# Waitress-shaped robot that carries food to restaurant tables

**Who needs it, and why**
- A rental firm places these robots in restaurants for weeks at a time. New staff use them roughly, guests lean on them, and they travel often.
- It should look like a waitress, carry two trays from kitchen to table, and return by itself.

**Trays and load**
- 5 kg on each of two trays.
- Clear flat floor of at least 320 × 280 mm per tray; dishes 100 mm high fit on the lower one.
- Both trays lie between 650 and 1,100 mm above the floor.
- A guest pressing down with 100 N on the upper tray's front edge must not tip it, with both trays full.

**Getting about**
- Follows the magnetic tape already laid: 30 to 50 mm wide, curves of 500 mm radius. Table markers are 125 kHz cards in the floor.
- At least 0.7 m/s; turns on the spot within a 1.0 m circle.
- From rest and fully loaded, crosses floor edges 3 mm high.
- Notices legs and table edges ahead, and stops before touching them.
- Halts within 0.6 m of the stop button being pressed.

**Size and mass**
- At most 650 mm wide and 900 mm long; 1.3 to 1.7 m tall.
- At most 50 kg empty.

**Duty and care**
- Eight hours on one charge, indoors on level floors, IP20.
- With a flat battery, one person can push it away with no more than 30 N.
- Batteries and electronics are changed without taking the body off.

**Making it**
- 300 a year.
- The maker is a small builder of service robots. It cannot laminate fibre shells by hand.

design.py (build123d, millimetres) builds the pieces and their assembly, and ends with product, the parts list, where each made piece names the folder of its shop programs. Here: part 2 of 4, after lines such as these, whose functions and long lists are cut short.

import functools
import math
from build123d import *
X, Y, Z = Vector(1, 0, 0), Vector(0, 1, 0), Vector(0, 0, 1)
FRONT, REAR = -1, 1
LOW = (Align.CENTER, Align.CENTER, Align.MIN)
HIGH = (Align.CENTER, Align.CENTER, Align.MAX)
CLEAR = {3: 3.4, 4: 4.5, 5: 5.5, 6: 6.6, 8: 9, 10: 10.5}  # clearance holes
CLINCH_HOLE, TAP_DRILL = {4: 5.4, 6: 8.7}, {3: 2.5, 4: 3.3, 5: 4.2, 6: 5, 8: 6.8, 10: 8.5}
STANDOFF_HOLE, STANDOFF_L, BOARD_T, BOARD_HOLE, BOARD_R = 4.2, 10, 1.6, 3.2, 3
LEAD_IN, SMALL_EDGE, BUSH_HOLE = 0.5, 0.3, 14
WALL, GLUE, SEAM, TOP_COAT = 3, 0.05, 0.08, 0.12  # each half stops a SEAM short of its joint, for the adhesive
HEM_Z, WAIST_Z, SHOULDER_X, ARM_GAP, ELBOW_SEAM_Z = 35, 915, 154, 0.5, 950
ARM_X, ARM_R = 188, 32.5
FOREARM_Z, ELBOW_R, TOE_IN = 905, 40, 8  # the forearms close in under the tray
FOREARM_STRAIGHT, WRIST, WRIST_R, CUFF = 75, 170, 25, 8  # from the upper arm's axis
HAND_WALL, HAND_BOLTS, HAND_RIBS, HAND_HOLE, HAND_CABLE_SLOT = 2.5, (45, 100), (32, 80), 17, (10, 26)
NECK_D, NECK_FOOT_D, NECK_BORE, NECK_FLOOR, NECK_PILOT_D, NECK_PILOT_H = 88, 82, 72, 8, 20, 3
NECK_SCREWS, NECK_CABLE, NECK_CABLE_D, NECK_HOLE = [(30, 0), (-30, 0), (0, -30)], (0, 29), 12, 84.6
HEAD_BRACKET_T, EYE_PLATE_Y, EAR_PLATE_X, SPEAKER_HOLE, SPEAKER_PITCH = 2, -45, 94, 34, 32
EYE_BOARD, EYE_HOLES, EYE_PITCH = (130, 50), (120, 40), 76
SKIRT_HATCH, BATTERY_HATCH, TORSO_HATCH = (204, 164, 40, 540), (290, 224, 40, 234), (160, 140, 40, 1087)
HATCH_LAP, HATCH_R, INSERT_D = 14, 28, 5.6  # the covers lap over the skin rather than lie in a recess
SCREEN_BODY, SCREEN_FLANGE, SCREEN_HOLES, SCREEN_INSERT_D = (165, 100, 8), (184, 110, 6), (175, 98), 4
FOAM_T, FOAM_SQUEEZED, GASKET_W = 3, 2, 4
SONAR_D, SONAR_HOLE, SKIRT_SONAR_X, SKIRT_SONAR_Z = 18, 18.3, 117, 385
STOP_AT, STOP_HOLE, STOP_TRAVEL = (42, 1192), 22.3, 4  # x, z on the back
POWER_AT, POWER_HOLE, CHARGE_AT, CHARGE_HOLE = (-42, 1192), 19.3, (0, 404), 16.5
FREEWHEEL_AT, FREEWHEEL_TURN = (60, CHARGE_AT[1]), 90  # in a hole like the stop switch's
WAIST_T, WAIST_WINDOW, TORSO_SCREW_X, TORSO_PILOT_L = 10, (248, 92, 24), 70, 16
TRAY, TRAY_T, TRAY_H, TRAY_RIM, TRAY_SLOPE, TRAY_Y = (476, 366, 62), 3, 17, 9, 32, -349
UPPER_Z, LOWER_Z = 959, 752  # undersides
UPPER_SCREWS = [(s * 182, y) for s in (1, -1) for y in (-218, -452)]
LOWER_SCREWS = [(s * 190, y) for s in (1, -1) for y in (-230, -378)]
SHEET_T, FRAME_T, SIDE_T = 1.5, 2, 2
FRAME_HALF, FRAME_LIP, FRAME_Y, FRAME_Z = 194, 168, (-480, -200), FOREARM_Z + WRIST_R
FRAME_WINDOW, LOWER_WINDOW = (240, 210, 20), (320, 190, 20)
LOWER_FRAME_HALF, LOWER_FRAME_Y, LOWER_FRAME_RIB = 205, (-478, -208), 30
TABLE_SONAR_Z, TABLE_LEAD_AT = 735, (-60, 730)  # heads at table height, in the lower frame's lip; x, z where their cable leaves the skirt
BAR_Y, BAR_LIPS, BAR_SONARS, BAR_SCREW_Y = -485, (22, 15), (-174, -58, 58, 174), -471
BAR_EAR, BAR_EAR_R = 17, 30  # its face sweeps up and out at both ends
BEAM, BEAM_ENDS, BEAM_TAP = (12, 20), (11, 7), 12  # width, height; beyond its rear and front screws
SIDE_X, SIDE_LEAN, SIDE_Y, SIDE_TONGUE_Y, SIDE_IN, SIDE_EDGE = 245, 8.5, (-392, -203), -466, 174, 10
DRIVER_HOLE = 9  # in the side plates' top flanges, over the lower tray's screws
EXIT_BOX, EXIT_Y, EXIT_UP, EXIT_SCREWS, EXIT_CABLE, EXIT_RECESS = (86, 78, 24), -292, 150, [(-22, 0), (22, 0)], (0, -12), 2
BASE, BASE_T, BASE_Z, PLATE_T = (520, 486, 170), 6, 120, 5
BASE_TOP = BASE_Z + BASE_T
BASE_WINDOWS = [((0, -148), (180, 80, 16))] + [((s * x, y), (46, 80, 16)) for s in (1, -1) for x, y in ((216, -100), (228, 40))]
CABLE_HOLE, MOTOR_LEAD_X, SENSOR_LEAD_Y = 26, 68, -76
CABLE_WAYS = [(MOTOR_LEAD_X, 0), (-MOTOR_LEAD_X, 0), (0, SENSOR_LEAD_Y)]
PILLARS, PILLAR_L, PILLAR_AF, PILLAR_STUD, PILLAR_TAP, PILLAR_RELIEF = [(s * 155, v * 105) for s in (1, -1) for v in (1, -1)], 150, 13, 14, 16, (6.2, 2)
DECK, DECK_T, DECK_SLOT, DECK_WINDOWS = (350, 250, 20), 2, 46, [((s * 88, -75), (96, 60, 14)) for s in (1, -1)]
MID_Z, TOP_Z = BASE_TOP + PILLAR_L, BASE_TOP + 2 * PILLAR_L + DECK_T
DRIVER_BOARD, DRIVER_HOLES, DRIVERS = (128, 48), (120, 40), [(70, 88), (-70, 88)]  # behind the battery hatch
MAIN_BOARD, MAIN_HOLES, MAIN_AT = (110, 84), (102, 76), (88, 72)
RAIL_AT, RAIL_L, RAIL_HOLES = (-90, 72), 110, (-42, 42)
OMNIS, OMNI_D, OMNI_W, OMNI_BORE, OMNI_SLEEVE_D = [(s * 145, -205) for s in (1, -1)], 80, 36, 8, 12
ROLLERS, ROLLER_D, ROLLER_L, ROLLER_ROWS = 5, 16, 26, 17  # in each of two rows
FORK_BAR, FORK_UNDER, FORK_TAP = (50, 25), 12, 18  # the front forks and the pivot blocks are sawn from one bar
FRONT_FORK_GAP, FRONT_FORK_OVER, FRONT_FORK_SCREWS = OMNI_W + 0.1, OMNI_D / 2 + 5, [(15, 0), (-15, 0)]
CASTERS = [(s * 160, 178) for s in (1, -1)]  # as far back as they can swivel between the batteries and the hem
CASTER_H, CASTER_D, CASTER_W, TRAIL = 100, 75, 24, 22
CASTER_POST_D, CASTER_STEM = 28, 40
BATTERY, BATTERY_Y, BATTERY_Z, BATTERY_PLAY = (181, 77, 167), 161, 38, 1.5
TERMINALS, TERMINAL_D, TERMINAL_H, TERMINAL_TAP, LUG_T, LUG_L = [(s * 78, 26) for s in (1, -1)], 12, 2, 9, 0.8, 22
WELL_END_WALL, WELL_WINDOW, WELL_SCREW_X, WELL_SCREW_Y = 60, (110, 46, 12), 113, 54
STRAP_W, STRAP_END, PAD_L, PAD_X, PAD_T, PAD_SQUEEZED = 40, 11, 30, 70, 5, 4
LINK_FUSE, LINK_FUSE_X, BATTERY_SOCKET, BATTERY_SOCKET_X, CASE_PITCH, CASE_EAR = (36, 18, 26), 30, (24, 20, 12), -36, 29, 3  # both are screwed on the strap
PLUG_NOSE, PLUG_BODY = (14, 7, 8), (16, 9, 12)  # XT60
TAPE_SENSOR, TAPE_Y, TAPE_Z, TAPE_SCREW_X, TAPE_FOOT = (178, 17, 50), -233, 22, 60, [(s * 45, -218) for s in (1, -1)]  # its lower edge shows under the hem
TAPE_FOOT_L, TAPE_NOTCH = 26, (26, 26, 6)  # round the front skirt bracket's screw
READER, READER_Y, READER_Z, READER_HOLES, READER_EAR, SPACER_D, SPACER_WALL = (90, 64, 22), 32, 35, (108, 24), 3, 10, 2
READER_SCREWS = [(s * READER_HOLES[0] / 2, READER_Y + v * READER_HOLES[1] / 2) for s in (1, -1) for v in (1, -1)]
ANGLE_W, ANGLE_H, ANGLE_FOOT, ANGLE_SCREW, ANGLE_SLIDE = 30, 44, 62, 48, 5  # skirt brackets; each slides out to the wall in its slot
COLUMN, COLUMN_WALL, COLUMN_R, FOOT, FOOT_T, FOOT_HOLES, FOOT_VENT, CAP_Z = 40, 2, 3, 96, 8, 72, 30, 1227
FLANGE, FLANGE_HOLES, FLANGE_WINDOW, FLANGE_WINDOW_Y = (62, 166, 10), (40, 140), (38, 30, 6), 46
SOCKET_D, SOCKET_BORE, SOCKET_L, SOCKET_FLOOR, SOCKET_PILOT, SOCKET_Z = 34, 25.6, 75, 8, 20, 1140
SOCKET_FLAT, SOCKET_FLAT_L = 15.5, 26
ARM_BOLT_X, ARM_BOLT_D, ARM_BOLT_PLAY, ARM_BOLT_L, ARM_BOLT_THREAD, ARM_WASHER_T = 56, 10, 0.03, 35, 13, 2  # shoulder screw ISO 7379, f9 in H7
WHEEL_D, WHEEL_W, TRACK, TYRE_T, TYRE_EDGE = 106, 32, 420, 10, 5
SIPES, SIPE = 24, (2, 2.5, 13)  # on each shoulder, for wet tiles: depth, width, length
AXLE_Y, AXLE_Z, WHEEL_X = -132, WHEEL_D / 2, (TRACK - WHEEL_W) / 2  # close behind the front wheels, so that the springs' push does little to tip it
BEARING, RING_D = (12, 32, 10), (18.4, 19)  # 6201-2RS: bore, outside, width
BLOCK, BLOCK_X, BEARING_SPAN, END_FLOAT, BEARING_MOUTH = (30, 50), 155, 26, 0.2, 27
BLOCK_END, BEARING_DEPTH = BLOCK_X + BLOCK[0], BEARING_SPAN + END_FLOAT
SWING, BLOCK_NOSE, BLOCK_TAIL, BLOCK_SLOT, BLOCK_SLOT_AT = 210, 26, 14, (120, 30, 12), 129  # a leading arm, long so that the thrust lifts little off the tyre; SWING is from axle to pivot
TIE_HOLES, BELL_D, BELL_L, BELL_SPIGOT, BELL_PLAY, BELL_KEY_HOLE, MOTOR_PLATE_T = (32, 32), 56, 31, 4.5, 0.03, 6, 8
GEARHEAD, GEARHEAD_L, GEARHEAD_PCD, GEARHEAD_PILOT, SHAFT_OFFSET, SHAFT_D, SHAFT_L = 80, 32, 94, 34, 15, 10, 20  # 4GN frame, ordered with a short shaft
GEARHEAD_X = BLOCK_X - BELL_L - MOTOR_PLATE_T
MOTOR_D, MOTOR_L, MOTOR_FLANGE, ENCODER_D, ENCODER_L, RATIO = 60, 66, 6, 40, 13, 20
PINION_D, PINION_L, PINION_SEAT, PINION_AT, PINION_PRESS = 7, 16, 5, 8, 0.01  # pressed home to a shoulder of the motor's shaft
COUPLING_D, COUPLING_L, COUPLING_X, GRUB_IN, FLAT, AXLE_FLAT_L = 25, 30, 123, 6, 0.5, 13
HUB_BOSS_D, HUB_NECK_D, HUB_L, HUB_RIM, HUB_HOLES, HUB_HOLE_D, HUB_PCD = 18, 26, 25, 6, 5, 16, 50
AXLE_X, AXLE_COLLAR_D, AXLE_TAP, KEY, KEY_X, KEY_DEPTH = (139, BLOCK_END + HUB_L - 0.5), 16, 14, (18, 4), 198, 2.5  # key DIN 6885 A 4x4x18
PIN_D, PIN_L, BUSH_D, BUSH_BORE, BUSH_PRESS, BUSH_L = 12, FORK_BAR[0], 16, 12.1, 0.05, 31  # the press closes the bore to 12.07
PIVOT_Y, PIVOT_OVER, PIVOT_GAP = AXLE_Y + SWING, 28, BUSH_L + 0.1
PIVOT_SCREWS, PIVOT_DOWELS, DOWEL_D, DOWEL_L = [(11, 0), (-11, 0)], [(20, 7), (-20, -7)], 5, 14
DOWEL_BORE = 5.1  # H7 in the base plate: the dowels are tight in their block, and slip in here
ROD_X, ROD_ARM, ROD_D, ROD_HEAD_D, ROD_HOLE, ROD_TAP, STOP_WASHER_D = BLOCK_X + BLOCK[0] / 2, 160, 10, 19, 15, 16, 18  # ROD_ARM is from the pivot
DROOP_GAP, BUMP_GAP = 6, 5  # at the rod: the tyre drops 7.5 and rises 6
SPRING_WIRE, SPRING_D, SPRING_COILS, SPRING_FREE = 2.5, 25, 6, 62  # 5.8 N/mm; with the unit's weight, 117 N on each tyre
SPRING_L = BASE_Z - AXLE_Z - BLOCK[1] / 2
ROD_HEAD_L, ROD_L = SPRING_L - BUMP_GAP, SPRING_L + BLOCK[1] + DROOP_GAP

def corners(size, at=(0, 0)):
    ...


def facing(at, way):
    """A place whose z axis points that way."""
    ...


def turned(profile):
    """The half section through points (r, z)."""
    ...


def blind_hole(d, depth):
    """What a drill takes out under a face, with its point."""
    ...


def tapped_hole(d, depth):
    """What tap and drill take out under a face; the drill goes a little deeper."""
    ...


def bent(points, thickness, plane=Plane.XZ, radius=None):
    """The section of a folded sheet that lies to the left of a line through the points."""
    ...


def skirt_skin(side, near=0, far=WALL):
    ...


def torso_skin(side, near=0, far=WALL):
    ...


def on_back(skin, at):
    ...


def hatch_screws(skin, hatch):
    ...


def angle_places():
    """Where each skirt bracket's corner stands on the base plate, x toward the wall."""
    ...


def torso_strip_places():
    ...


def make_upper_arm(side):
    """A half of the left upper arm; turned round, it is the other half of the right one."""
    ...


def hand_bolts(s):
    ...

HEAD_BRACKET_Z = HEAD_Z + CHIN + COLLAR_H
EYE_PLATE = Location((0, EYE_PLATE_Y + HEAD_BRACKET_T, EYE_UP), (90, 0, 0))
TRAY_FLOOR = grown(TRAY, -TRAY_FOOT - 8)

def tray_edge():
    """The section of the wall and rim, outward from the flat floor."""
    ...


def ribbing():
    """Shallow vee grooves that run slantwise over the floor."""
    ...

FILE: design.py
def tray_blank(ribbed):
    with BuildPart() as tray:
        with BuildSketch() as floor:
            RectangleRounded(*TRAY_FLOOR)
        extrude(amount=TRAY_T)
        sweep(tray_edge(), floor.sketch.wire())
        if ribbed:
            add(ribbing(), mode=Mode.SUBTRACT)
    return tray.part


def make_tray(screws, ribbed=False):
    with BuildPart() as tray:
        add(tray_blank(ribbed))
        with Locations(*((x, y - TRAY_Y) for x, y in screws)):
            Cylinder(CLEAR[4] / 2, 4 * TRAY_T, mode=Mode.SUBTRACT)
    return tray.part


FRAME_H = UPPER_Z - SIDE_T - FRAME_Z
BAR_MID, BAR_TOP = FRAME_H / 2, FRAME_H + SHEET_T
BAR_SCREWS = [(s * (ARM_X + BAR_SCREW_Y * math.tan(math.radians(TOE_IN))), BAR_SCREW_Y) for s in (1, -1, 0)]  # the outer two go into the beams
BEAM_NOSE = -BAR_SCREW_Y / math.cos(math.radians(TOE_IN)) - WRIST  # from the wrist to the front screw
BEAM_FROM, BEAM_TO = HAND_BOLTS[0] - BEAM_ENDS[0], round(BEAM_NOSE) + BEAM_ENDS[1]


def make_upper_frame():
    """A pan on the hands; the upper tray lies over its lips."""
    with BuildPart() as frame:
        section = [(-FRAME_LIP, FRAME_H), (-FRAME_HALF, FRAME_H), (-FRAME_HALF, 0), (FRAME_HALF, 0), (FRAME_HALF, FRAME_H), (FRAME_LIP, FRAME_H)]
        extrude(bent(section, FRAME_T, Plane.XZ.offset(-FRAME_Y[0])), FRAME_Y[1] - FRAME_Y[0], dir=Y)
        with BuildSketch():
            with Locations((0, sum(FRAME_Y) / 2)):
                RectangleRounded(*FRAME_WINDOW)
            with Locations(*((p.X, p.Y) for s in (1, -1) for p in hand_bolts(s))):
                Circle(CLEAR[6] / 2)
            with Locations(*BAR_SCREWS[:2]):
                Circle(CLEAR[4] / 2)
            with Locations(BAR_SCREWS[2]):
                Circle(CLINCH_HOLE[4] / 2)
        extrude(amount=FRAME_T, mode=Mode.SUBTRACT)
        with Locations(*((x, y, FRAME_H) for x, y in UPPER_SCREWS)):
            Cylinder(CLINCH_HOLE[4] / 2, 3 * FRAME_T, mode=Mode.SUBTRACT)
    return frame.part


def make_frame_beam():
    """Lies in the pan and carries the arm's tube on to the sensor bar, so that the pan's floor is not bent; about the wrist."""
    with BuildPart() as beam:
        with Locations((0, -BEAM_FROM)):
            Box(BEAM[0], BEAM_TO - BEAM_FROM, BEAM[1], align=(Align.CENTER, Align.MAX, Align.MIN))
        with Locations(*((0, -y) for y in HAND_BOLTS)):
            Cylinder(CLEAR[6] / 2, BEAM[1], align=LOW, mode=Mode.SUBTRACT)
        with Locations(facing((0, -BEAM_NOSE, 0), -Z)):
            add(tapped_hole(4, BEAM_TAP), mode=Mode.SUBTRACT)
    return beam.part


def make_sensor_bar():
    with BuildPart() as bar:
        section = [(BAR_Y + BAR_LIPS[1], BAR_TOP), (BAR_Y, BAR_TOP), (BAR_Y, -SHEET_T), (BAR_Y + BAR_LIPS[0], -SHEET_T)]
        extrude(bent(section, SHEET_T, Plane.YZ), FRAME_HALF, both=True)
        low, high = 2 * SHEET_T, BAR_TOP - 3 * SHEET_T
        with BuildSketch(Plane.XZ.offset(-BAR_Y)):
            with BuildLine():
                RadiusArc((FRAME_HALF, low), (FRAME_HALF + BAR_EAR, high), -BAR_EAR_R)
                Polyline((FRAME_HALF + BAR_EAR, high), (FRAME_HALF, high), (FRAME_HALF, low))
            ear = make_face()
            fillet(ear.vertices().sort_by(Axis.X)[-1], SHEET_T)
            mirror(about=Plane.YZ)
        extrude(amount=SHEET_T, dir=Y)
        with Locations(*(facing((x, BAR_Y, BAR_MID), Y) for x in BAR_SONARS)):
            Cylinder(SONAR_HOLE / 2, 4 * SHEET_T, mode=Mode.SUBTRACT)
        with Locations(*BAR_SCREWS):
            Cylinder(CLEAR[4] / 2, 4 * SHEET_T, mode=Mode.SUBTRACT)
    return bar.part


SIDE_Z = LOWER_Z - FRAME_T - SIDE_T
SIDE_H = UPPER_Z - SIDE_Z
SIDE_TOP_X = SIDE_X - SIDE_H * math.tan(math.radians(SIDE_LEAN))


def side_web(s):
    """The outside of a side plate's web, from its lower corner: y up the slope, z outward."""
    return Location(Plane((s * SIDE_X, 0, 0), x_dir=Y * s, z_dir=Vector(s, 0, 0).rotate(Axis.Y, -s * SIDE_LEAN)))


EXIT_PLACE = side_web(-1) * Pos(-EXIT_Y, EXIT_UP, 0)


def make_side_plate(s):
    """Hangs the lower tray from the upper frame; s is 1 for the left one."""
    with BuildPart() as plate:
        extrude(bent([(SIDE_IN, 0), (SIDE_X, 0), (SIDE_TOP_X, SIDE_H), (SIDE_IN, SIDE_H)], SIDE_T, Plane.XZ.offset(-SIDE_Y[0])), SIDE_Y[1] - SIDE_Y[0], dir=Y)
        with BuildSketch(Plane.XY.offset(SIDE_H)), Locations((SIDE_IN, SIDE_TONGUE_Y)):
            Rectangle(FRAME_HALF + 6 - SIDE_IN, SIDE_Y[0] - SIDE_TONGUE_Y, align=Align.MIN)
        extrude(amount=-SIDE_T)
        web = Plane(side_web(1))
        edge = Plane(web.origin + web.y_dir * 26, x_dir=web.x_dir, z_dir=web.y_dir)
        extrude(bent([(SIDE_Y[0] - 2 * SIDE_T, SIDE_EDGE), (SIDE_Y[0] - 2 * SIDE_T, 0), (SIDE_Y[0] + 5, 0)], SIDE_T, edge), SIDE_H - 34, dir=web.y_dir)
        with Locations(*((x, y, 0) for x, y in LOWER_SCREWS[:2])):
            Cylinder(CLEAR[4] / 2, 4 * SIDE_T, mode=Mode.SUBTRACT)
        with Locations(*((x, y, SIDE_H) for x, y in UPPER_SCREWS[:2])):
            Cylinder(CLEAR[4] / 2, 4 * SIDE_T, mode=Mode.SUBTRACT)
        with Locations(*((x, y, SIDE_H) for x, y in LOWER_SCREWS[:2])):
            Cylinder(DRIVER_HOLE / 2, 4 * SIDE_T, mode=Mode.SUBTRACT)
        if s < 0:
            mirror(about=Plane.YZ, mode=Mode.REPLACE)
            with Locations(EXIT_PLACE):
                with Locations(*EXIT_SCREWS):
                    Cylinder(CLEAR[4] / 2, 4 * SIDE_T, mode=Mode.SUBTRACT)
                with Locations(EXIT_CABLE):
                    Cylinder(BUSH_HOLE / 2, 4 * SIDE_T, mode=Mode.SUBTRACT)
    return plate.part


def make_lower_frame():
    with BuildPart() as frame:
        section = [(LOWER_FRAME_Y[1], FRAME_T), (LOWER_FRAME_Y[0], FRAME_T), (LOWER_FRAME_Y[0], FRAME_T - LOWER_FRAME_RIB)]
        extrude(bent(section, FRAME_T, Plane.YZ), LOWER_FRAME_HALF, both=True)
        with Locations(*(facing((x, LOWER_FRAME_Y[0], TABLE_SONAR_Z - LOWER_Z + FRAME_T), Y) for x in BAR_SONARS)):
            Cylinder(SONAR_HOLE / 2, 4 * FRAME_T, mode=Mode.SUBTRACT)
        with BuildSketch():
            with Locations((0, sum(LOWER_FRAME_Y) / 2)):
                RectangleRounded(*LOWER_WINDOW)
            with Locations(*LOWER_SCREWS):
                Circle(CLEAR[4] / 2)
        extrude(amount=FRAME_T, mode=Mode.SUBTRACT)
    return frame.part


def make_exit_box():
    w, h, deep = EXIT_BOX
    relief = 2 * SHEET_T + 0.5
    with BuildPart() as box:
        extrude(bent([(-w / 2, deep), (-w / 2, 0), (w / 2, 0), (w / 2, deep)], SHEET_T), h / 2 - relief, both=True)
        extrude(bent([(-h / 2, deep), (-h / 2, 0), (h / 2, 0), (h / 2, deep)], SHEET_T, Plane.YZ), w / 2 - relief, both=True)
        with Locations(*EXIT_SCREWS):
            Cylinder(CLEAR[4] / 2, 4 * SHEET_T, mode=Mode.SUBTRACT)
        with Locations(EXIT_CABLE):
            Cylinder(BUSH_HOLE / 2, 4 * SHEET_T, mode=Mode.SUBTRACT)
    return box.part


# ================================================================ chassis
ROD_HOLES = [(s * ROD_X, PIVOT_Y - ROD_ARM) for s in (1, -1)]
PIVOT_HOLES, DOWEL_HOLES = ([(s * ROD_X + x, PIVOT_Y + y) for s in (1, -1) for x, y in holes] for holes in (PIVOT_SCREWS, PIVOT_DOWELS))
FRONT_FORK_HOLES = [(x + u, y + v) for x, y in OMNIS for u, v in FRONT_FORK_SCREWS]
BATTERY_TRAY_SCREWS, STRAP_SCREWS = corners((2 * WELL_SCREW_X, 2 * WELL_SCREW_Y), (0, BATTERY_Y)), [(s * WELL_SCREW_X, BATTERY_Y) for s in (1, -1)]
BASE_NUTS = BATTERY_TRAY_SCREWS + STRAP_SCREWS + TAPE_FOOT  # M6
WELL_X, WELL_Y, WELL_Z = BATTERY[0] / 2 + BATTERY_PLAY + DECK_T, BATTERY[1] + BATTERY_PLAY + DECK_T, BATTERY_Z - DECK_T  # the outside of the battery tray
WELL_NOTCH = (2 * (WELL_X + DECK_T + 0.5), 4 * WELL_Y, 4)


def skirt_screws():
    """On the underside of the base plate, x toward the wall."""
    return [place * Pos(-ANGLE_SCREW, 0, -BASE_T) for place in angle_places()]


def make_base_plate():
    with BuildPart() as plate:
        with BuildSketch():
            RectangleRounded(*BASE)
            for at, size in BASE_WINDOWS:
                with Locations(at):
                    RectangleRounded(*size, mode=Mode.SUBTRACT)
            with Locations((0, BATTERY_Y - WELL_Y - DECK_T)):
                RectangleRounded(*WELL_NOTCH, align=(Align.CENTER, Align.MIN), mode=Mode.SUBTRACT)
            with Locations(*(Pos(0, 0, -BASE_Z) * place for place in skirt_screws())):
                SlotCenterToCenter(ANGLE_SLIDE, CLEAR[6], mode=Mode.SUBTRACT)
            holes = {CLEAR[10]: CASTERS, CLEAR[8]: PILLARS + FRONT_FORK_HOLES + PIVOT_HOLES + corners((FOOT_HOLES, FOOT_HOLES)), CLEAR[6]: ROD_HOLES,
                     CABLE_HOLE: CABLE_WAYS, CLINCH_HOLE[6]: BASE_NUTS, DOWEL_BORE: DOWEL_HOLES, 4: READER_SCREWS}
            for d, places in holes.items():
                with Locations(*places):
                    Circle(d / 2, mode=Mode.SUBTRACT)
        extrude(amount=BASE_T)
    return plate.part


DRIVER_STANDOFFS = [p for at in DRIVERS for p in corners(DRIVER_HOLES, at)]
RAIL_SCREWS = [(RAIL_AT[0] + x, RAIL_AT[1]) for x in RAIL_HOLES]


def make_deck(holes, windows):
    """The slot lets it onto the column, and passes the loom."""
    with BuildPart() as deck:
        with BuildSketch():
            RectangleRounded(*DECK)
            with Locations((-DECK_SLOT / 2, 0)):
                RectangleRounded(DECK[0], DECK_SLOT, 4, align=(Align.MIN, Align.CENTER), mode=Mode.SUBTRACT)
            for at, size in DECK_WINDOWS + windows:
                with Locations(at):
                    RectangleRounded(*size, mode=Mode.SUBTRACT)
            for d, places in {CLEAR[8]: PILLARS, **holes}.items():
                with Locations(*places):
                    Circle(d / 2, mode=Mode.SUBTRACT)
        extrude(amount=DECK_T)
    return deck.part


def make_middle_deck():
    """Carries the driver boards."""
    return make_deck({STANDOFF_HOLE: DRIVER_STANDOFFS}, [((-95, 0), (100, 46, 14)), ((0, -75), (50, 50, 14))])


def make_top_deck():
    """Braces the column, and carries the main board and the switchgear."""
    return make_deck({STANDOFF_HOLE: corners(MAIN_HOLES, MAIN_AT), CLEAR[5]: corners(FLANGE_HOLES), CLEAR[4]: RAIL_SCREWS}, [((-87, -2), (74, 36, 14))])


def make_pillar():
    with BuildPart() as pillar:
        with BuildSketch():
            RegularPolygon(PILLAR_AF / 2, 6, major_radius=False)
        extrude(amount=PILLAR_L)
        top, neck, thread = PILLAR_L + PILLAR_STUD, PILLAR_RELIEF[0] / 2, PILLAR_L + PILLAR_RELIEF[1]
        revolve(turned([(0, PILLAR_L), (neck, PILLAR_L), (neck, thread), (4, thread), (4, top - 1), (3, top), (0, top)]), Axis.Z)
        Cylinder(4, PILLAR_TAP, align=LOW, mode=Mode.SUBTRACT)
        Cylinder(3.4, PILLAR_TAP + 4, align=LOW, mode=Mode.SUBTRACT)
    return pillar.part


CASTER_POST_L = BASE_Z - CASTER_H


def make_caster_post():
    """A spacer on the castor's stem, which is nutted on top of the base plate."""
    return make_sleeve(CASTER_POST_D, CLEAR[10], CASTER_POST_L)


def fork_blank(top, gap, over, hole, screws):
    """A fork that hangs under the base plate, about the hole through its cheeks."""
    with BuildPart() as fork:
        with Locations((0, 0, -FORK_UNDER)):
            Box(*FORK_BAR, FORK_UNDER + top, align=LOW)
            Box(gap, FORK_BAR[1], FORK_UNDER + over, align=LOW, mode=Mode.SUBTRACT)
        with Locations(Plane.YZ):
            Cylinder(hole / 2, FORK_BAR[0], mode=Mode.SUBTRACT)
        with Locations(*((x, y, top) for x, y in screws)):
            add(tapped_hole(8, FORK_TAP), mode=Mode.SUBTRACT)
    return fork.part


FRONT_FORK_TOP, FRONT_AXLE_HOLE = BASE_Z - OMNI_D / 2, OMNI_BORE + 0.2


def make_front_fork():
    """The axle bolt draws its cheeks against the omni wheel's sleeve."""
    return fork_blank(FRONT_FORK_TOP, FRONT_FORK_GAP, FRONT_FORK_OVER, FRONT_AXLE_HOLE, FRONT_FORK_SCREWS)


WELL_H, STRAP_HALF = BASE_TOP - WELL_Z, WELL_SCREW_X + STRAP_END
STRAP_Z = BASE_TOP + DECK_T
STRAP_H = BATTERY_Z + BATTERY[2] + PAD_SQUEEZED - STRAP_Z


def make_battery_tray():
    """A well that hangs by its flanges in the base plate's notch; the batteries lift out of it and leave through the hatch."""
    relief = 2 * DECK_T + 1
    with BuildPart() as tray:
        extrude(bent([(-STRAP_HALF, WELL_H), (-WELL_X, WELL_H), (-WELL_X, 0), (WELL_X, 0), (WELL_X, WELL_H), (STRAP_HALF, WELL_H)], DECK_T), WELL_Y - relief, both=True)
        extrude(bent([(-WELL_Y, WELL_END_WALL), (-WELL_Y, 0), (WELL_Y, 0), (WELL_Y, WELL_END_WALL)], DECK_T, Plane.YZ), WELL_X - relief, both=True)
        with BuildSketch(Plane.YZ), Locations((0, WELL_H / 2)):
            RectangleRounded(*WELL_WINDOW)
        extrude(amount=WELL_X, both=True, mode=Mode.SUBTRACT)
        with Locations(*((x, y - BATTERY_Y, WELL_H) for x, y in BATTERY_TRAY_SCREWS + STRAP_SCREWS)):
            Cylinder(CLEAR[6] / 2, 4 * DECK_T, mode=Mode.SUBTRACT)
    return tray.part


def make_battery_pad():
    with BuildPart() as pad:
        Box(PAD_L, STRAP_W, PAD_T, align=HIGH)
    return pad.part


LINK_FUSE_PLACE, SOCKET_PLACE = Location((LINK_FUSE_X, 0, STRAP_H + DECK_T), (0, 0, 90)), Pos(BATTERY_SOCKET_X, 0, STRAP_H + DECK_T)
CASE_HOLES = [(0, s * CASE_PITCH / 2) for s in (1, -1)]
STRAP_TAPS = [place * Pos(*p) for place in (LINK_FUSE_PLACE, SOCKET_PLACE) for p in CASE_HOLES]


def make_battery_strap():
    """Its two pads press both batteries down in the tray; it carries their fuse and their socket."""
    leg = WELL_X - DECK_T
    with BuildPart() as strap:
        extrude(bent([(-STRAP_HALF, 0), (-leg, 0), (-leg, STRAP_H), (leg, STRAP_H), (leg, 0), (STRAP_HALF, 0)], DECK_T), STRAP_W / 2, both=True)
        with Locations(*((x, 0) for x, _ in STRAP_SCREWS)):
            Cylinder(CLEAR[6] / 2, 4 * DECK_T, mode=Mode.SUBTRACT)
        with Locations(*STRAP_TAPS):
            Cylinder(1.5, 4 * DECK_T, mode=Mode.SUBTRACT)
    return strap.part


TAPE_SCREW_Z = TAPE_Z + TAPE_SENSOR[2] - 14


def make_tape_bracket():
    """Its slots set the sensor 12 to 32 above the tape."""
    with BuildPart() as bracket:
        extrude(bent([(TAPE_FOOT_L, 0), (-DECK_T, 0), (-DECK_T, TAPE_SCREW_Z - 20 - BASE_Z)], DECK_T, Plane.YZ), TAPE_SCREW_X + 12, both=True)
        with BuildSketch():
            with Locations(*((x, y - TAPE_Y) for x, y in TAPE_FOOT)):
                Circle(CLEAR[6] / 2)
            with Locations((0, TAPE_FOOT_L)):
                RectangleRounded(*TAPE_NOTCH)
        extrude(amount=-DECK_T, mode=Mode.SUBTRACT)
        with BuildSketch(Plane.XZ), Locations(*((s * TAPE_SCREW_X, TAPE_SCREW_Z - BASE_Z) for s in (1, -1))):
            SlotCenterToCenter(20, CLEAR[4], rotation=90)
        extrude(amount=DECK_T, mode=Mode.SUBTRACT)
    return bracket.part


SPACER_L = BASE_Z - READER_Z - READER[2]


def make_sleeve(d, bore, length, edge=LEAD_IN):
    with BuildPart() as sleeve:
        Cylinder(d / 2, length, align=LOW)
        chamfer(sleeve.edges().filter_by(GeomType.CIRCLE), edge)
        Cylinder(bore / 2, length, align=LOW, mode=Mode.SUBTRACT)
    return sleeve.part


def make_reader_spacer():
    with BuildPart() as spacer:
        Cylinder(SPACER_D / 2, SPACER_L, align=LOW)
        Cylinder(SPACER_D / 2 - SPACER_WALL, SPACER_L, align=LOW, mode=Mode.SUBTRACT)
    return spacer.part


COLUMN_Z = BASE_TOP + FOOT_T
COLUMN_L = CAP_Z - COLUMN_Z


def make_column():
    with BuildPart() as column:
        with BuildSketch():
            RectangleRounded(COLUMN, COLUMN, COLUMN_R)
            RectangleRounded(COLUMN - 2 * COLUMN_WALL, COLUMN - 2 * COLUMN_WALL, COLUMN_R - COLUMN_WALL, mode=Mode.SUBTRACT)
        extrude(amount=COLUMN_L)
        with Locations(facing((0, 0, SOCKET_Z - COLUMN_Z), X)):
            Cylinder(SOCKET_PILOT / 2, COLUMN, mode=Mode.SUBTRACT)
    return column.part


def make_column_foot():
    with BuildPart() as foot:
        with BuildSketch():
            RectangleRounded(FOOT, FOOT, 8)
            Circle(FOOT_VENT / 2, mode=Mode.SUBTRACT)
            with Locations(*corners((FOOT_HOLES, FOOT_HOLES))):
                Circle(4, mode=Mode.SUBTRACT)
        extrude(amount=FOOT_T)
    return foot.part


def make_column_flange():
    with BuildPart() as flange:
        with BuildSketch():
            RectangleRounded(*FLANGE)
            RectangleRounded(COLUMN + 0.35, COLUMN + 0.35, COLUMN_R, mode=Mode.SUBTRACT)
            with Locations((0, FLANGE_WINDOW_Y), (0, -FLANGE_WINDOW_Y)):
                RectangleRounded(*FLANGE_WINDOW, mode=Mode.SUBTRACT)
            with Locations(*corners(FLANGE_HOLES)):
                Circle(2.5, mode=Mode.SUBTRACT)
        extrude(amount=PLATE_T)
    return flange.part


def make_column_cap():
    with BuildPart() as cap:
        with BuildSketch():
            Circle(NECK_FOOT_D / 2 - 1)
            Circle(NECK_PILOT_D / 2, mode=Mode.SUBTRACT)
            with Locations(NECK_CABLE):
                Circle(BUSH_HOLE / 2, mode=Mode.SUBTRACT)
            with Locations(*NECK_SCREWS):
                Circle(2.5, mode=Mode.SUBTRACT)
        extrude(amount=PLATE_T)
    return cap.part


SOCKET_HOLE_Z = ARM_BOLT_X - COLUMN / 2


def socket_profile():
    """From the pilot up the outside, and down the bore."""
    r, bore, pilot = SOCKET_D / 2, SOCKET_BORE / 2, SOCKET_PILOT / 2 - 0.05
    return [(pilot - LEAD_IN, -COLUMN_WALL), (pilot, LEAD_IN - COLUMN_WALL), (pilot, 0), (r, 0), (r, SOCKET_L - LEAD_IN), (r - LEAD_IN, SOCKET_L),
            (bore + 1, SOCKET_L), (bore, SOCKET_L - 1), (bore, SOCKET_FLOOR)]


def make_arm_socket():
    """Along z from the column, in which its pilot sits; the flat seats the bolt's washer, and a pin through the reamed hole clocks it in the welding jig."""
    with BuildPart() as socket:
        revolve(turned([(0, -COLUMN_WALL), *socket_profile(), (0, SOCKET_FLOOR)]), Axis.Z)
        with Locations((0, SOCKET_FLAT, SOCKET_HOLE_Z)):
            Box(SOCKET_D, SOCKET_D, SOCKET_FLAT_L, align=(Align.CENTER, Align.MIN, Align.CENTER), mode=Mode.SUBTRACT)
        with Locations(facing((0, 0, SOCKET_HOLE_Z), Y)):
            Cylinder(ARM_BOLT_D / 2, 2 * SOCKET_D, mode=Mode.SUBTRACT)
    return socket.part

def make_board(size, holes):
    with BuildPart() as board:
        with BuildSketch():
            RectangleRounded(*size, BOARD_R)
            with Locations(*corners(holes)):
                Circle(BOARD_HOLE / 2, mode=Mode.SUBTRACT)
        extrude(amount=BOARD_T)
    return board.part


# ================================================================ drive unit: z along the axle, y up
def make_bearing_block():
    """From its inner face outward; its pivot lies along x."""
    thick, high = BLOCK
    with BuildPart() as block:
        with Locations((-BLOCK_NOSE, 0)):
            Box(BLOCK_NOSE + SWING + BLOCK_TAIL, high, thick, align=(Align.MIN, Align.CENTER, Align.MIN))
        Cylinder(BEARING[1] / 2, thick, align=LOW, mode=Mode.SUBTRACT)
        with Locations((SWING, 0)):
            Cylinder(BUSH_D / 2, thick, align=LOW, mode=Mode.SUBTRACT)
        chamfer(block.edges().filter_by(GeomType.CIRCLE), LEAD_IN)
        with BuildSketch():
            with Locations(*corners(TIE_HOLES)):
                Circle(CLEAR[5] / 2)
            with Locations((BLOCK_SLOT_AT, 0)):
                RectangleRounded(*BLOCK_SLOT)
        extrude(amount=thick, mode=Mode.SUBTRACT)
        with Locations(facing((SWING - ROD_ARM, 0, thick / 2), Y)):
            Cylinder(ROD_HOLE / 2, high, mode=Mode.SUBTRACT)
    return block.part


def swing_to(gap, rim):
    """How many degrees the block swings until it meets a stop of that radius on the rod."""
    over, reach = BLOCK[1] / 2 + gap, ROD_ARM + rim
    return math.degrees(math.acos(BLOCK[1] / 2 / math.hypot(over, reach)) - math.atan2(reach, over))


BUMP, DROOP = swing_to(BUMP_GAP, ROD_HEAD_D / 2 - SMALL_EDGE), swing_to(DROOP_GAP, STOP_WASHER_D / 2)
PIVOT_TOP, PIVOT_GRUB_X, DOWEL_DEPTH = BASE_Z - AXLE_Z, (PIN_L + PIVOT_GAP) / 4, DOWEL_L - BASE_T + 1


def make_pivot_block():
    """A fork under the base plate, about its pin; two dowels set the wheel's toe, and a set screw holds the pin."""
    with BuildPart() as fork:
        add(fork_blank(PIVOT_TOP, PIVOT_GAP, PIVOT_OVER, PIN_D, PIVOT_SCREWS))
        with Locations((PIVOT_GRUB_X, 0)):
            Cylinder(2, FORK_UNDER, align=HIGH, mode=Mode.SUBTRACT)
        with Locations(*((x, y, PIVOT_TOP) for x, y in PIVOT_DOWELS)):
            add(blind_hole(DOWEL_D, DOWEL_DEPTH), mode=Mode.SUBTRACT)
    return fork.part


def make_bearing_cap():
    with BuildPart() as cap:
        with BuildSketch():
            RectangleRounded(BLOCK[1] - 2, BLOCK[1] - 2, 6)
            Circle(BEARING_MOUTH / 2, mode=Mode.SUBTRACT)
            with Locations(*corners(TIE_HOLES)):
                Circle(CLEAR[5] / 2, mode=Mode.SUBTRACT)
        extrude(amount=DECK_T)
    return cap.part


MOTOR_HOLES = corners((GEARHEAD_PCD / math.sqrt(2),) * 2)
GEARHEAD_HOLES = [(x, y + SHAFT_OFFSET) for x, y in MOTOR_HOLES]


def make_motor_plate(stock=0):
    """One bore centres both the gearhead's pilot and the bell's spigot."""
    with BuildPart() as plate:
        with BuildSketch():
            with Locations((0, SHAFT_OFFSET)):
                RectangleRounded(GEARHEAD + 3, GEARHEAD + 3, 6)
            Circle(GEARHEAD_PILOT / 2 - stock, mode=Mode.SUBTRACT)
            with Locations(*GEARHEAD_HOLES):
                Circle(CLEAR[5] / 2, mode=Mode.SUBTRACT)
            with Locations(*corners(TIE_HOLES)):
                Circle(2.5, mode=Mode.SUBTRACT)
        extrude(amount=MOTOR_PLATE_T)
        if not stock:
            chamfer(plate.edges().group_by(Axis.Z)[-1].filter_by(GeomType.CIRCLE).sort_by(SortBy.RADIUS)[-1], LEAD_IN)
    return plate.part


BELL_TOP = BELL_L + BLOCK[0] - BEARING_DEPTH
GRUBS = [(COUPLING_X + GRUB_IN, SHAFT_D), (COUPLING_X + COUPLING_L - GRUB_IN, BEARING[0])]  # x, and the shaft under it


def bell_profile():
    """From the spigot in the motor plate to the one in the bearing block, which is the bearings' shoulder."""
    a, b, r = (GEARHEAD_PILOT - BELL_PLAY) / 2, (BEARING[1] - BELL_PLAY) / 2, BELL_D / 2
    return [(a - LEAD_IN, -BELL_SPIGOT), (a, LEAD_IN - BELL_SPIGOT), (a, 0), (r, 0), (r, BELL_L), (b, BELL_L), (b, BELL_TOP - LEAD_IN), (b - LEAD_IN, BELL_TOP)]


def bell_key_holes():
    return [facing((0, BELL_D / 2, x - BLOCK_X + BELL_L), Y) for x, _ in GRUBS]


def make_motor_bell():
    """Holds the gearhead in line with the axle, round the coupling; two holes let the set screws in."""
    with BuildPart() as bell:
        revolve(turned([(BEARING_MOUTH / 2, -BELL_SPIGOT), *bell_profile(), (BEARING_MOUTH / 2, BELL_TOP)]), Axis.Z)
        with Locations(*corners(TIE_HOLES)):
            Cylinder(CLEAR[5] / 2, BELL_L, align=LOW, mode=Mode.SUBTRACT)
        with Locations(*bell_key_holes()):
            Cylinder(BELL_KEY_HOLE / 2, BELL_D / 2, align=HIGH, mode=Mode.SUBTRACT)
    return bell.part


def make_guide_bush():
    return make_sleeve(BUSH_D + BUSH_PRESS, BUSH_BORE, BUSH_L)


def rod_profile():
    r, head, length = ROD_D / 2, ROD_HEAD_D / 2, ROD_L - ROD_HEAD_L
    return [(r - LEAD_IN, 0), (r, LEAD_IN), (r, length), (head - SMALL_EDGE, length), (head, length + SMALL_EDGE), (head, ROD_L - SMALL_EDGE), (head - SMALL_EDGE, ROD_L)]


def make_guide_rod():
    """Guides the spring and passes freely through the block; its shoulder is the bump stop, its washer the droop stop."""
    with BuildPart() as rod:
        revolve(turned([(0, 0), *rod_profile(), (0, ROD_L)]), Axis.Z)
        with Locations(facing((0, 0, 0), -Z), (0, 0, ROD_L)):
            add(tapped_hole(6, ROD_TAP), mode=Mode.SUBTRACT)
    return rod.part


def make_spring():
    with BuildPart() as spring:
        Cylinder(SPRING_D / 2, SPRING_L, align=LOW)
        Cylinder(SPRING_D / 2 - SPRING_WIRE, SPRING_L, align=LOW, mode=Mode.SUBTRACT)
    return spring.part


INNER_BEARING_X, OUTER_BEARING_X = BLOCK_END - BEARING_SPAN, BLOCK_END - BEARING[2]
AXLE_L = AXLE_X[1] - AXLE_X[0]
SEAT_D, END_D = BEARING[0] + 0.01, BEARING[0] - 0.03  # 12 m5 under the bearings, a slip fit at the ends
AXLE_STEPS = [x - AXLE_X[0] for x in (INNER_BEARING_X, INNER_BEARING_X + BEARING[2], OUTER_BEARING_X, BLOCK_END)]


def make_axle():
    a, b, c, d = AXLE_STEPS
    end, seat, collar = END_D / 2, SEAT_D / 2, AXLE_COLLAR_D / 2
    with BuildPart() as axle:
        revolve(turned([(0, 0), (end - LEAD_IN, 0), (end, LEAD_IN), (end, a), (seat, a), (seat, b), (collar, b), (collar, c), (seat, c), (seat, d), (end, d),
                        (end, AXLE_L - LEAD_IN), (end - LEAD_IN, AXLE_L), (0, AXLE_L)]), Axis.Z)
        with Locations((0, BEARING[0] / 2 - FLAT, 0)):
            Box(AXLE_COLLAR_D, 2, AXLE_FLAT_L, align=(Align.CENTER, Align.MIN, Align.MIN), mode=Mode.SUBTRACT)
        with BuildSketch(Plane.ZX.offset(BEARING[0] / 2 - KEY_DEPTH)), Locations((KEY_X - AXLE_X[0], 0)):
            SlotOverall(*KEY)
        extrude(amount=KEY[1], mode=Mode.SUBTRACT)
        with Locations((0, 0, AXLE_L)):
            Cylinder(2.5, AXLE_TAP - 3, align=HIGH, mode=Mode.SUBTRACT)
            Cylinder(2.1, AXLE_TAP, align=HIGH, mode=Mode.SUBTRACT)
    return axle.part


HUB_R, HUB_BOSS_L, KEYWAY_TO = WHEEL_D / 2 - TYRE_T, WHEEL_X - BLOCK_END, 7.8


def hub_profile():
    """From the boss that bears on the inner ring, round the rim to the recess."""
    end = HUB_BOSS_L + WHEEL_W
    return [(HUB_BOSS_D / 2, 0), (HUB_BOSS_D / 2, 4), (HUB_NECK_D / 2, HUB_BOSS_L - 1), (HUB_NECK_D / 2, HUB_BOSS_L), (HUB_R, HUB_BOSS_L), (HUB_R, end), (HUB_R - HUB_RIM, end), (HUB_R - HUB_RIM, HUB_L)]


def hub_holes():
    return [tuple(place.position)[:2] for place in PolarLocations(HUB_PCD / 2, HUB_HOLES, start_angle=-90)]


def make_wheel_hub():
    bore = BEARING[0] / 2
    with BuildPart() as hub:
        revolve(turned([(bore, LEAD_IN), (bore + LEAD_IN, 0), *hub_profile(), (bore, HUB_L)]), Axis.Z)
        Box(KEY[1], KEYWAY_TO, HUB_L, align=(Align.CENTER, Align.MIN, Align.MIN), mode=Mode.SUBTRACT)
        with Locations(*hub_holes()):
            Cylinder(HUB_HOLE_D / 2, HUB_L, align=LOW, mode=Mode.SUBTRACT)
    return hub.part


def make_tyre():
    with BuildPart() as tyre:
        with Locations((0, 0, HUB_BOSS_L)):
            Cylinder(WHEEL_D / 2, WHEEL_W, align=LOW)
            fillet(tyre.edges().filter_by(GeomType.CIRCLE), TYRE_EDGE)
            Cylinder(HUB_R, WHEEL_W, align=LOW, mode=Mode.SUBTRACT)
        for z, start in ((HUB_BOSS_L, 90), (HUB_BOSS_L + WHEEL_W - SIPE[2], 270)):
            with Locations((0, 0, z)), PolarLocations(WHEEL_D / 2, SIPES, start_angle=start / SIPES):
                Box(*SIPE, align=(Align.MAX, Align.CENTER, Align.MIN), mode=Mode.SUBTRACT)
    return tyre.part


# ================================================================ bought parts
def make_screw(d, length, head_d, head_h, dome=0):
    with BuildPart() as screw:
        Cylinder(d / 2, length, align=HIGH)
        Cylinder(head_d / 2, head_h, align=LOW)
        if dome:
            fillet(screw.edges().sort_by(Axis.Z)[-1], dome)
        with BuildSketch(Plane.XY.offset(head_h)):
            RegularPolygon(d * 0.3, 6, major_radius=False)
        extrude(amount=-head_h / 2, mode=Mode.SUBTRACT)
    return screw.part


def cap_screw(d, length):
    return make_screw(d, length, {4: 7, 5: 8.5, 6: 10, 8: 13}[d], d)


def button_screw(d, length):
    return make_screw(d, length, {3: 5.7, 4: 7.6, 5: 9.5, 6: 10.5}[d], 0.55 * d, 0.45 * d)


def pan_screw(d, length):
    return make_screw(d, length, {2.9: 5.5, 3: 5.6, 3.9: 7.4}[d], 0.8 * d, 0.35 * d)


def make_arm_bolt():
    with BuildPart() as bolt:
        add(make_screw(8, ARM_BOLT_L + ARM_BOLT_THREAD, 16, 7))
        Cylinder((ARM_BOLT_D - ARM_BOLT_PLAY) / 2, ARM_BOLT_L, align=HIGH)
    return bolt.part


def make_ring(d, bore, length):
    with BuildPart() as ring:
        Cylinder(d / 2, length, align=LOW)
        Cylinder(bore / 2, length, align=LOW, mode=Mode.SUBTRACT)
    return ring.part


def make_nut(d, across_flats, high):
    with BuildPart() as nut:
        with BuildSketch():
            RegularPolygon(across_flats / 2, 6, major_radius=False)
            Circle(d / 2, mode=Mode.SUBTRACT)
        extrude(amount=high)
    return nut.part


def make_clinch_nut(d):
    body, high = {4: (7.9, 2), 6: (11, 4)}[d]
    with BuildPart() as nut:
        revolve(turned([(d / 2, -0.9), (CLINCH_HOLE[d] / 2, -0.9), (CLINCH_HOLE[d] / 2, 0), (body / 2, 0), (body / 2, high), (d / 2, high)]), Axis.Z)
    return nut.part


def make_insert():
    with BuildPart() as insert:
        revolve(turned([(2, -3), (4.5, -3), (4.5, 0), (INSERT_D / 2 + 0.04, 0), (INSERT_D / 2 + 0.04, WALL - 0.3), (2, WALL - 0.3)]), Axis.Z)
    return insert.part


def make_screen_insert():
    with BuildPart() as insert:
        Cylinder(SCREEN_INSERT_D / 2, 6, align=HIGH)
        Cylinder(1.5, 6, align=HIGH, mode=Mode.SUBTRACT)
    return insert.part


def make_round(profile):
    with BuildPart() as part:
        revolve(turned([(0, profile[0][1]), *profile, (0, profile[-1][1])]), Axis.Z)
    return part.part


def make_dowel(d, length):
    return make_round([(0.4 * d, 0), (d / 2, 0.1 * d), (d / 2, length - 0.1 * d), (0.4 * d, length)])


def make_grommet():
    r = CABLE_HOLE / 2
    with BuildPart() as grommet:
        revolve(turned([(r - 2, -2), (r, -2), (r + 0.7, 0), (r, 0), (r, BASE_T), (r + 3, BASE_T), (r + 3, BASE_T + 2), (r - 2, BASE_T + 2)]), Axis.Z)
    return grommet.part


def make_cable_bush():
    r = BUSH_HOLE / 2 + 0.2
    with BuildPart() as bush:
        revolve(turned([(5, -1.5), (r + 1.3, -1.5), (r + 1.3, 0), (r, 0), (r, PLATE_T), (5, PLATE_T)]), Axis.Z)
    return bush.part


def make_key():
    with BuildPart() as key:
        with BuildSketch(Plane.ZX):
            SlotOverall(*KEY)
        extrude(amount=KEY[1])
    return key.part


def make_coupling():
    with BuildPart() as coupling:
        Cylinder(COUPLING_D / 2, COUPLING_L, align=LOW)
        Cylinder(SHAFT_D / 2, COUPLING_L / 2 - 0.5, align=LOW, mode=Mode.SUBTRACT)
        with Locations((0, 0, COUPLING_L)):
            Cylinder(BEARING[0] / 2, COUPLING_L / 2 - 0.5, align=HIGH, mode=Mode.SUBTRACT)
        with Locations(*(facing((0, 0, z), Y) for z in (GRUB_IN, COUPLING_L - GRUB_IN))):
            Cylinder(2, COUPLING_D, align=LOW, mode=Mode.SUBTRACT)
    return coupling.part


def make_gearhead():
    """About its output shaft, from its face back."""
    with BuildPart() as case:
        with BuildSketch(), Locations((0, SHAFT_OFFSET)):
            RectangleRounded(GEARHEAD, GEARHEAD, 5)
        extrude(amount=-GEARHEAD_L)
        Cylinder(GEARHEAD_PILOT / 2, 3, align=LOW)
        Cylinder(SHAFT_D / 2 + 0.02, 14, mode=Mode.SUBTRACT)
        with Locations((0, SHAFT_OFFSET, -6)):
            Cylinder(32, GEARHEAD_L - 6, align=HIGH, mode=Mode.SUBTRACT)
        with Locations(*GEARHEAD_HOLES):
            Cylinder(2.5, GEARHEAD_L, align=HIGH, mode=Mode.SUBTRACT)
    return case.part


def make_gearhead_shaft():
    with BuildPart() as shaft:
        add(make_round([(11, -22), (11, -6.1), (SHAFT_D / 2 - 0.01, -6.1), (SHAFT_D / 2 - 0.01, SHAFT_L - LEAD_IN), (SHAFT_D / 2 - LEAD_IN, SHAFT_L)]))
        with Locations((0, SHAFT_D / 2 - FLAT, 5)):
            Box(SHAFT_D, 2, SHAFT_L, align=(Align.CENTER, Align.MIN, Align.MIN), mode=Mode.SUBTRACT)
    return shaft.part


def make_motor_stator():
    """About its armature, from its flange back."""
    r = MOTOR_D / 2
    with BuildPart() as can:
        with BuildSketch():
            RectangleRounded(GEARHEAD, GEARHEAD, 5)
            with Locations(*MOTOR_HOLES):
                Circle(CLEAR[5] / 2, mode=Mode.SUBTRACT)
        extrude(amount=-MOTOR_FLANGE)
        add(make_round([(r - 2, -MOTOR_L), (r, 2 - MOTOR_L), (r, -MOTOR_FLANGE)]))
        add(make_round([(4.02, -MOTOR_L), (4.02, 8 - MOTOR_L), (20.5, 8 - MOTOR_L), (20.5, -8), (4.02, -8), (4.02, 0)]), mode=Mode.SUBTRACT)
    return can.part


def make_motor_rotor():
    return make_round([(12, -MOTOR_L - 7), (12, -MOTOR_L - 3), (4, -MOTOR_L - 3), (4, 8.1 - MOTOR_L), (9, 8.1 - MOTOR_L), (9, 20 - MOTOR_L), (20, 20 - MOTOR_L), (20, -12), (8, -12), (8, -8.1), (4, -8.1),
                       (4, PINION_AT), (PINION_SEAT / 2, PINION_AT), (PINION_SEAT / 2, PINION_AT + PINION_L)])


def make_encoder():
    with BuildPart() as cover:
        Cylinder(ENCODER_D / 2, ENCODER_L, align=HIGH)
        Cylinder(13, 8, align=HIGH, mode=Mode.SUBTRACT)
    return cover.part


OMNI_HUB_W = ROLLER_ROWS + ROLLER_D


def make_omni_sleeve():
    """The inner rings of the wheel's bearings, with the spacers between and beside them."""
    r, end, hub = OMNI_SLEEVE_D / 2, OMNI_W / 2, OMNI_HUB_W / 2 + 0.05
    with BuildPart() as sleeve:
        add(make_round([(r + 1, -end), (r + 1, -hub), (r - 0.03, -hub), (r - 0.03, hub), (r + 1, hub), (r + 1, end)]))
        Cylinder(OMNI_BORE / 2 + 0.03, OMNI_W, mode=Mode.SUBTRACT)
    return sleeve.part


def make_omni_wheel():
    r, half = OMNI_D / 2, ROLLER_L / 2
    pin, end = r - ROLLER_D / 2, math.sqrt(r * r - half * half)
    with BuildPart() as roller:
        with BuildSketch():
            with BuildLine():
                ThreePointArc((end, -half), (r, 0), (end, half))
                Polyline((end, half), (pin, half), (pin, -half), (end, -half))
            make_face()
        revolve(axis=Axis((pin, 0, 0), Y))
    with BuildPart() as wheel:
        Cylinder(r / 2, OMNI_HUB_W)
        for row, s in enumerate((1, -1)):
            with Locations((0, 0, s * ROLLER_ROWS / 2)):
                Cylinder(r - 3, ROLLER_D / 2)
                with PolarLocations(0, ROLLERS, start_angle=180 * row):
                    add(roller.part)
        Cylinder(OMNI_SLEEVE_D / 2, OMNI_HUB_W, mode=Mode.SUBTRACT)
    return wheel.part


def make_caster_stem():
    return make_round([(8, -12), (8, -10), (5, -10), (5, -7), (20, -7), (20, -3), (14, 0), (5, 0), (5, CASTER_STEM)])


CASTER_DROP = CASTER_H - CASTER_D / 2


def make_caster_fork():
    with BuildPart() as fork:
        with BuildSketch(Plane.YZ):
            with BuildLine():
                FilletPolyline((-19, -10), (TRAIL - 7, -CASTER_DROP - 9), (TRAIL + 11, -CASTER_DROP - 9), (20, -10), radius=7)
                Line((20, -10), (-19, -10))
            make_face()
        extrude(amount=CASTER_W / 2 + 3, both=True)
        Box(CASTER_W + 2, 100, 200, mode=Mode.SUBTRACT)
        with Locations((0, 0, -7.05)):
            Cylinder(26, 2.95, align=HIGH)
            Cylinder(5.05, 3, align=HIGH, mode=Mode.SUBTRACT)
        with Locations(facing((0, TRAIL, -CASTER_DROP), X)):
            Cylinder(4, CASTER_W + 10)
    return fork.part


def make_caster_wheel():
    with BuildPart() as wheel:
        Cylinder(CASTER_D / 2, CASTER_W)
        fillet(wheel.edges().filter_by(GeomType.CIRCLE), 6)
        Cylinder(9, CASTER_W + 1.8)
        Cylinder(4.03, CASTER_W + 2, mode=Mode.SUBTRACT)
    return wheel.part


TERMINAL_Z = BATTERY[2] + TERMINAL_H
SOCKET_MOUTH = Location(Plane((-BATTERY_SOCKET[0] / 2, 0, BATTERY_SOCKET[2] / 2), x_dir=Y, z_dir=-X))


def make_battery():
    with BuildPart() as block:
        Box(*BATTERY, align=LOW)
        fillet(block.edges(), 3)
        with Locations(*((x, y, TERMINAL_Z) for x, y in TERMINALS)):
            Cylinder(TERMINAL_D / 2, TERMINAL_H, align=HIGH)
            Cylinder(2.5, TERMINAL_TAP, align=HIGH, mode=Mode.SUBTRACT)
    return block.part


def make_lug():
    """Its sleeved barrel points along x."""
    with BuildPart() as lug:
        with BuildSketch():
            Circle(5)
            Rectangle(LUG_L / 2 + 2, 4, align=(Align.MIN, Align.CENTER))
            Circle(2.65, mode=Mode.SUBTRACT)
        extrude(amount=LUG_T)
        with Locations(facing((LUG_L, 0, 2.5), X)):
            Cylinder(3.5, LUG_L / 2, align=HIGH)
    return lug.part


def make_eared_case(size):
    with BuildPart() as case:
        Box(*size, align=LOW)
        fillet(case.edges().filter_by(Axis.Z), 2)
        with BuildSketch():
            SlotCenterToCenter(CASE_PITCH, 9, rotation=90)
            with Locations(*CASE_HOLES):
                Circle(CLEAR[3] / 2, mode=Mode.SUBTRACT)
        extrude(amount=CASE_EAR)
    return case.part


def make_battery_plug(grip=0.04):
    """Two bevelled corners key its nose."""
    with BuildPart() as plug:
        Box(PLUG_NOSE[0] + grip, PLUG_NOSE[1] + grip, PLUG_NOSE[2], align=HIGH)
        chamfer(plug.edges().filter_by(Axis.Z).group_by(Axis.X)[-1], 2)
        Box(*PLUG_BODY, align=LOW)
    return plug.part


def make_battery_socket():
    with BuildPart() as socket:
        add(make_eared_case(BATTERY_SOCKET))
        with Locations(SOCKET_MOUTH):
            add(make_battery_plug(0), mode=Mode.SUBTRACT)
    return socket.part


def make_tape_sensor():
    with BuildPart() as sensor:
        Box(*TAPE_SENSOR, align=(Align.CENTER, Align.MAX, Align.MIN))
        with Locations(*(facing((s * TAPE_SCREW_X, 0, TAPE_SCREW_Z - TAPE_Z), Y) for s in (1, -1))):
            Cylinder(2, 10, align=HIGH, mode=Mode.SUBTRACT)
    return sensor.part


def make_card_reader():
    with BuildPart() as reader:
        with BuildSketch():
            RectangleRounded(*READER[:2], 5)
        extrude(amount=READER[2])
        with BuildSketch(Plane.XY.offset(READER[2])):
            RectangleRounded(READER_HOLES[0] + 14, READER_HOLES[1] + 14, 5)
            with Locations(*corners(READER_HOLES)):
                Circle(CLEAR[4] / 2, mode=Mode.SUBTRACT)
        extrude(amount=-READER_EAR)
    return reader.part


def make_din_rail():
    """Top-hat rail 35 x 7.5 to EN 60715."""
    with BuildPart() as rail:
        extrude(bent([(-17.5, 6.5), (-13.5, 6.5), (-13.5, 0), (13.5, 0), (13.5, 6.5), (17.5, 6.5)], 1, Plane.YZ, 0.5), RAIL_L / 2, both=True)
        with Locations(*((x, 0) for x in RAIL_HOLES)):
            Cylinder(CLEAR[4] / 2, 4, mode=Mode.SUBTRACT)
    return rail.part


def make_rail_device(width, high):
    """Stands on the rail's face, and hooks under its edges."""
    with BuildPart() as device:
        with BuildSketch(Plane.YZ):
            side = [(0, 0), (17.6, 0), (17.6, -1.05), (17, -1.05), (17.6, -3), (40, -3), (40, 42), (22.5, 42), (22.5, high), (0, high)]
            Polygon(*side, *((-y, z) for y, z in side[-2:0:-1]), align=None)
        extrude(amount=width / 2, both=True)
        with Locations((0, 0, high)):
            Box(width - 6, 12, 6, align=LOW)
    return device.part


def make_sonar():
    return make_round([(SONAR_D / 2 - 1, -18), (SONAR_D / 2, -17), (SONAR_D / 2, 0), (11.5, 0), (11.5, 1.5), (8.5, 2.5), (8, 7), (6.5, 7), (6, 5.5)])


SCREEN_FACE, SCREEN_SEAT, SCREEN_BACK = GLUE - FOAM_SQUEEZED, -WALL - GLUE, -27


def make_screen():
    """About the face of the chest; its flange lies on the frame, and its glass behind the gasket."""
    with BuildPart() as screen:
        with BuildSketch(Plane.XY.offset(SCREEN_BACK)):
            RectangleRounded(*SCREEN_BODY)
        extrude(amount=SCREEN_SEAT - SCREEN_BACK)
        with BuildSketch(Plane.XY.offset(SCREEN_SEAT)):
            RectangleRounded(*SCREEN_FLANGE)
            with Locations(*corners(SCREEN_HOLES)):
                Circle(CLEAR[3] / 2, mode=Mode.SUBTRACT)
        extrude(amount=SCREEN_FACE - SCREEN_SEAT)
    return screen.part


def make_speaker():
    with BuildPart() as speaker:
        with BuildSketch():
            RectangleRounded(40, 40, 4)
            with Locations(*corners((SPEAKER_PITCH, SPEAKER_PITCH))):
                Circle(CLEAR[3] / 2, mode=Mode.SUBTRACT)
        extrude(amount=2)
        add(make_round([(11, -20), (11, -11), (16, -3), (16, 0)]))
        add(make_round([(5, -5), (15, 2)]), mode=Mode.SUBTRACT)
    return speaker.part


def make_exit_button():
    w, h, deep = EXIT_BOX
    with BuildPart() as button:
        Box(62, 48, deep - SHEET_T, align=LOW)
        with BuildSketch(Plane.XY.offset(deep - SHEET_T)):
            RectangleRounded(w, h, 2)
        extrude(amount=4)
        with Locations((0, 0, deep - SHEET_T + 4)):
            add(make_round([(19, 0), (18, 2), (14, 2), (13, 1)]))  # the lit ring round its sensor
        with Locations(*EXIT_SCREWS):
            Cylinder(2, 9, align=LOW, mode=Mode.SUBTRACT)
        with Locations(EXIT_CABLE):
            Cylinder(BUSH_HOLE / 2 + 1, EXIT_RECESS, align=LOW, mode=Mode.SUBTRACT)
    return button.part


def make_switch_body():
    with BuildPart() as body:
        add(make_round([(11, -36), (11, 0), (14.5, 0), (14.5, 5), (13, 6)]))
        Cylinder(6.05, 2 * STOP_TRAVEL + 8, mode=Mode.SUBTRACT)
    return body.part


def make_stop_head():
    top = 6 + STOP_TRAVEL
    with BuildPart() as head:
        add(make_round([(6, -2), (6, top), (16, top), (16, top + 11)]))
        fillet(head.edges().sort_by(Axis.Z)[-1], 5)
    return head.part


def make_freewheel_knob():
    """Upright to drive, across to push."""
    with BuildPart() as knob:
        add(make_round([(6, -7.95), (6, 6.05), (12, 6.05), (12, 9)]))
        with BuildSketch(Plane.XY.offset(9)):
            SlotOverall(22, 7, rotation=90)
        extrude(amount=11)
        fillet(knob.edges().group_by(Axis.Z)[-1], 1.5)
    return knob.part


# ================================================================ places
def drive(s, x, y=0, z=0):
    """A place on the left (1) or right (-1) drive unit: z along the axle, y up."""
    return Location(Plane((0, AXLE_Y, AXLE_Z), x_dir=Y * s, z_dir=X * s)) * Pos(y, z, x)


BOTH = (1, -1)
DOWN = Rot(180, 0, 0)
UP_Y = Rot(-90, 0, 0)
MOTOR_X = GEARHEAD_X - GEARHEAD_L
MID_TOP, TOP_TOP = MID_Z + DECK_T, TOP_Z + DECK_T
RAIL_TOP = TOP_TOP + 7.5
WAIST_PLATE_Z = WAIST_Z - WAIST_T
BATTERIES = [Location((0, BATTERY_Y + side * BATTERY[1] / 2, BATTERY_Z), (0, 0, 90 - 90 * side)) for side in (FRONT, REAR)]
LUGS = [place * Location((x, y, TERMINAL_Z), (0, 0, 180 * (x > 0))) for place in BATTERIES for x, y in TERMINALS]  # front right, front left, rear left, rear right
STRAP = Pos(0, BATTERY_Y, STRAP_Z)
FRONT_AXLES = [Location((x, y, OMNI_D / 2), (0, math.copysign(90, x), 0)) for x, y in OMNIS]
PIVOTS = [Location((s * ROD_X, PIVOT_Y, AXLE_Z), (0, 0, 90 - 90 * s)) for s in BOTH]
WASHER_T = 1.6  # M6 and M8
HEAD_BRACKET = Pos(0, 0, HEAD_BRACKET_Z)
SIDE_PLATE = Pos(0, 0, SIDE_Z)
NUT_SAG = {"insert": 0.1, "sonar": 0.22, "stop": 1.05, "power": 0.8, "charge": 0.05, "freewheel": 0.17}  # a flat nut bears with its rim on the hollow wall
BOARD_POSTS = [Pos(*p, MID_Z) for p in DRIVER_STANDOFFS] + [Pos(*p, TOP_Z) for p in corners(MAIN_HOLES, MAIN_AT)] + [HEAD_BRACKET * EYE_PLATE * Pos(*p) for p in corners(EYE_HOLES)]

if __name__ == "__main__":
    stop, power, charge, freewheel = on_back(torso_skin, STOP_AT), on_back(torso_skin, POWER_AT), on_back(skirt_skin, CHARGE_AT), on_back(skirt_skin, FREEWHEEL_AT)
    hatch_places = hatch_screws(skirt_skin, SKIRT_HATCH) + hatch_screws(skirt_skin, BATTERY_HATCH) + hatch_screws(torso_skin, TORSO_HATCH)
    tray_sonars = [facing((x, BAR_Y, FRAME_Z + BAR_MID), -Y) for x in BAR_SONARS]
    table_sonars = [facing((x, LOWER_FRAME_Y[0], TABLE_SONAR_Z), -Y) for x in BAR_SONARS]
    arm_front, arm_rear, torso_strips = make_upper_arm(FRONT), make_upper_arm(REAR), torso_strip_places()

    def each(piece, places):
        return [place * piece for place in places]

    assembly = Compound(children=[
        Pos(0, 0, BASE_Z) * make_base_plate(),  # Base plate-1
        *each(make_grommet(), [Pos(*p, BASE_Z) for p in CABLE_WAYS]),  # Grommet
        *each(make_pillar(), [Pos(*p, z) for z in (BASE_TOP, MID_TOP) for p in PILLARS]),  # Pillar
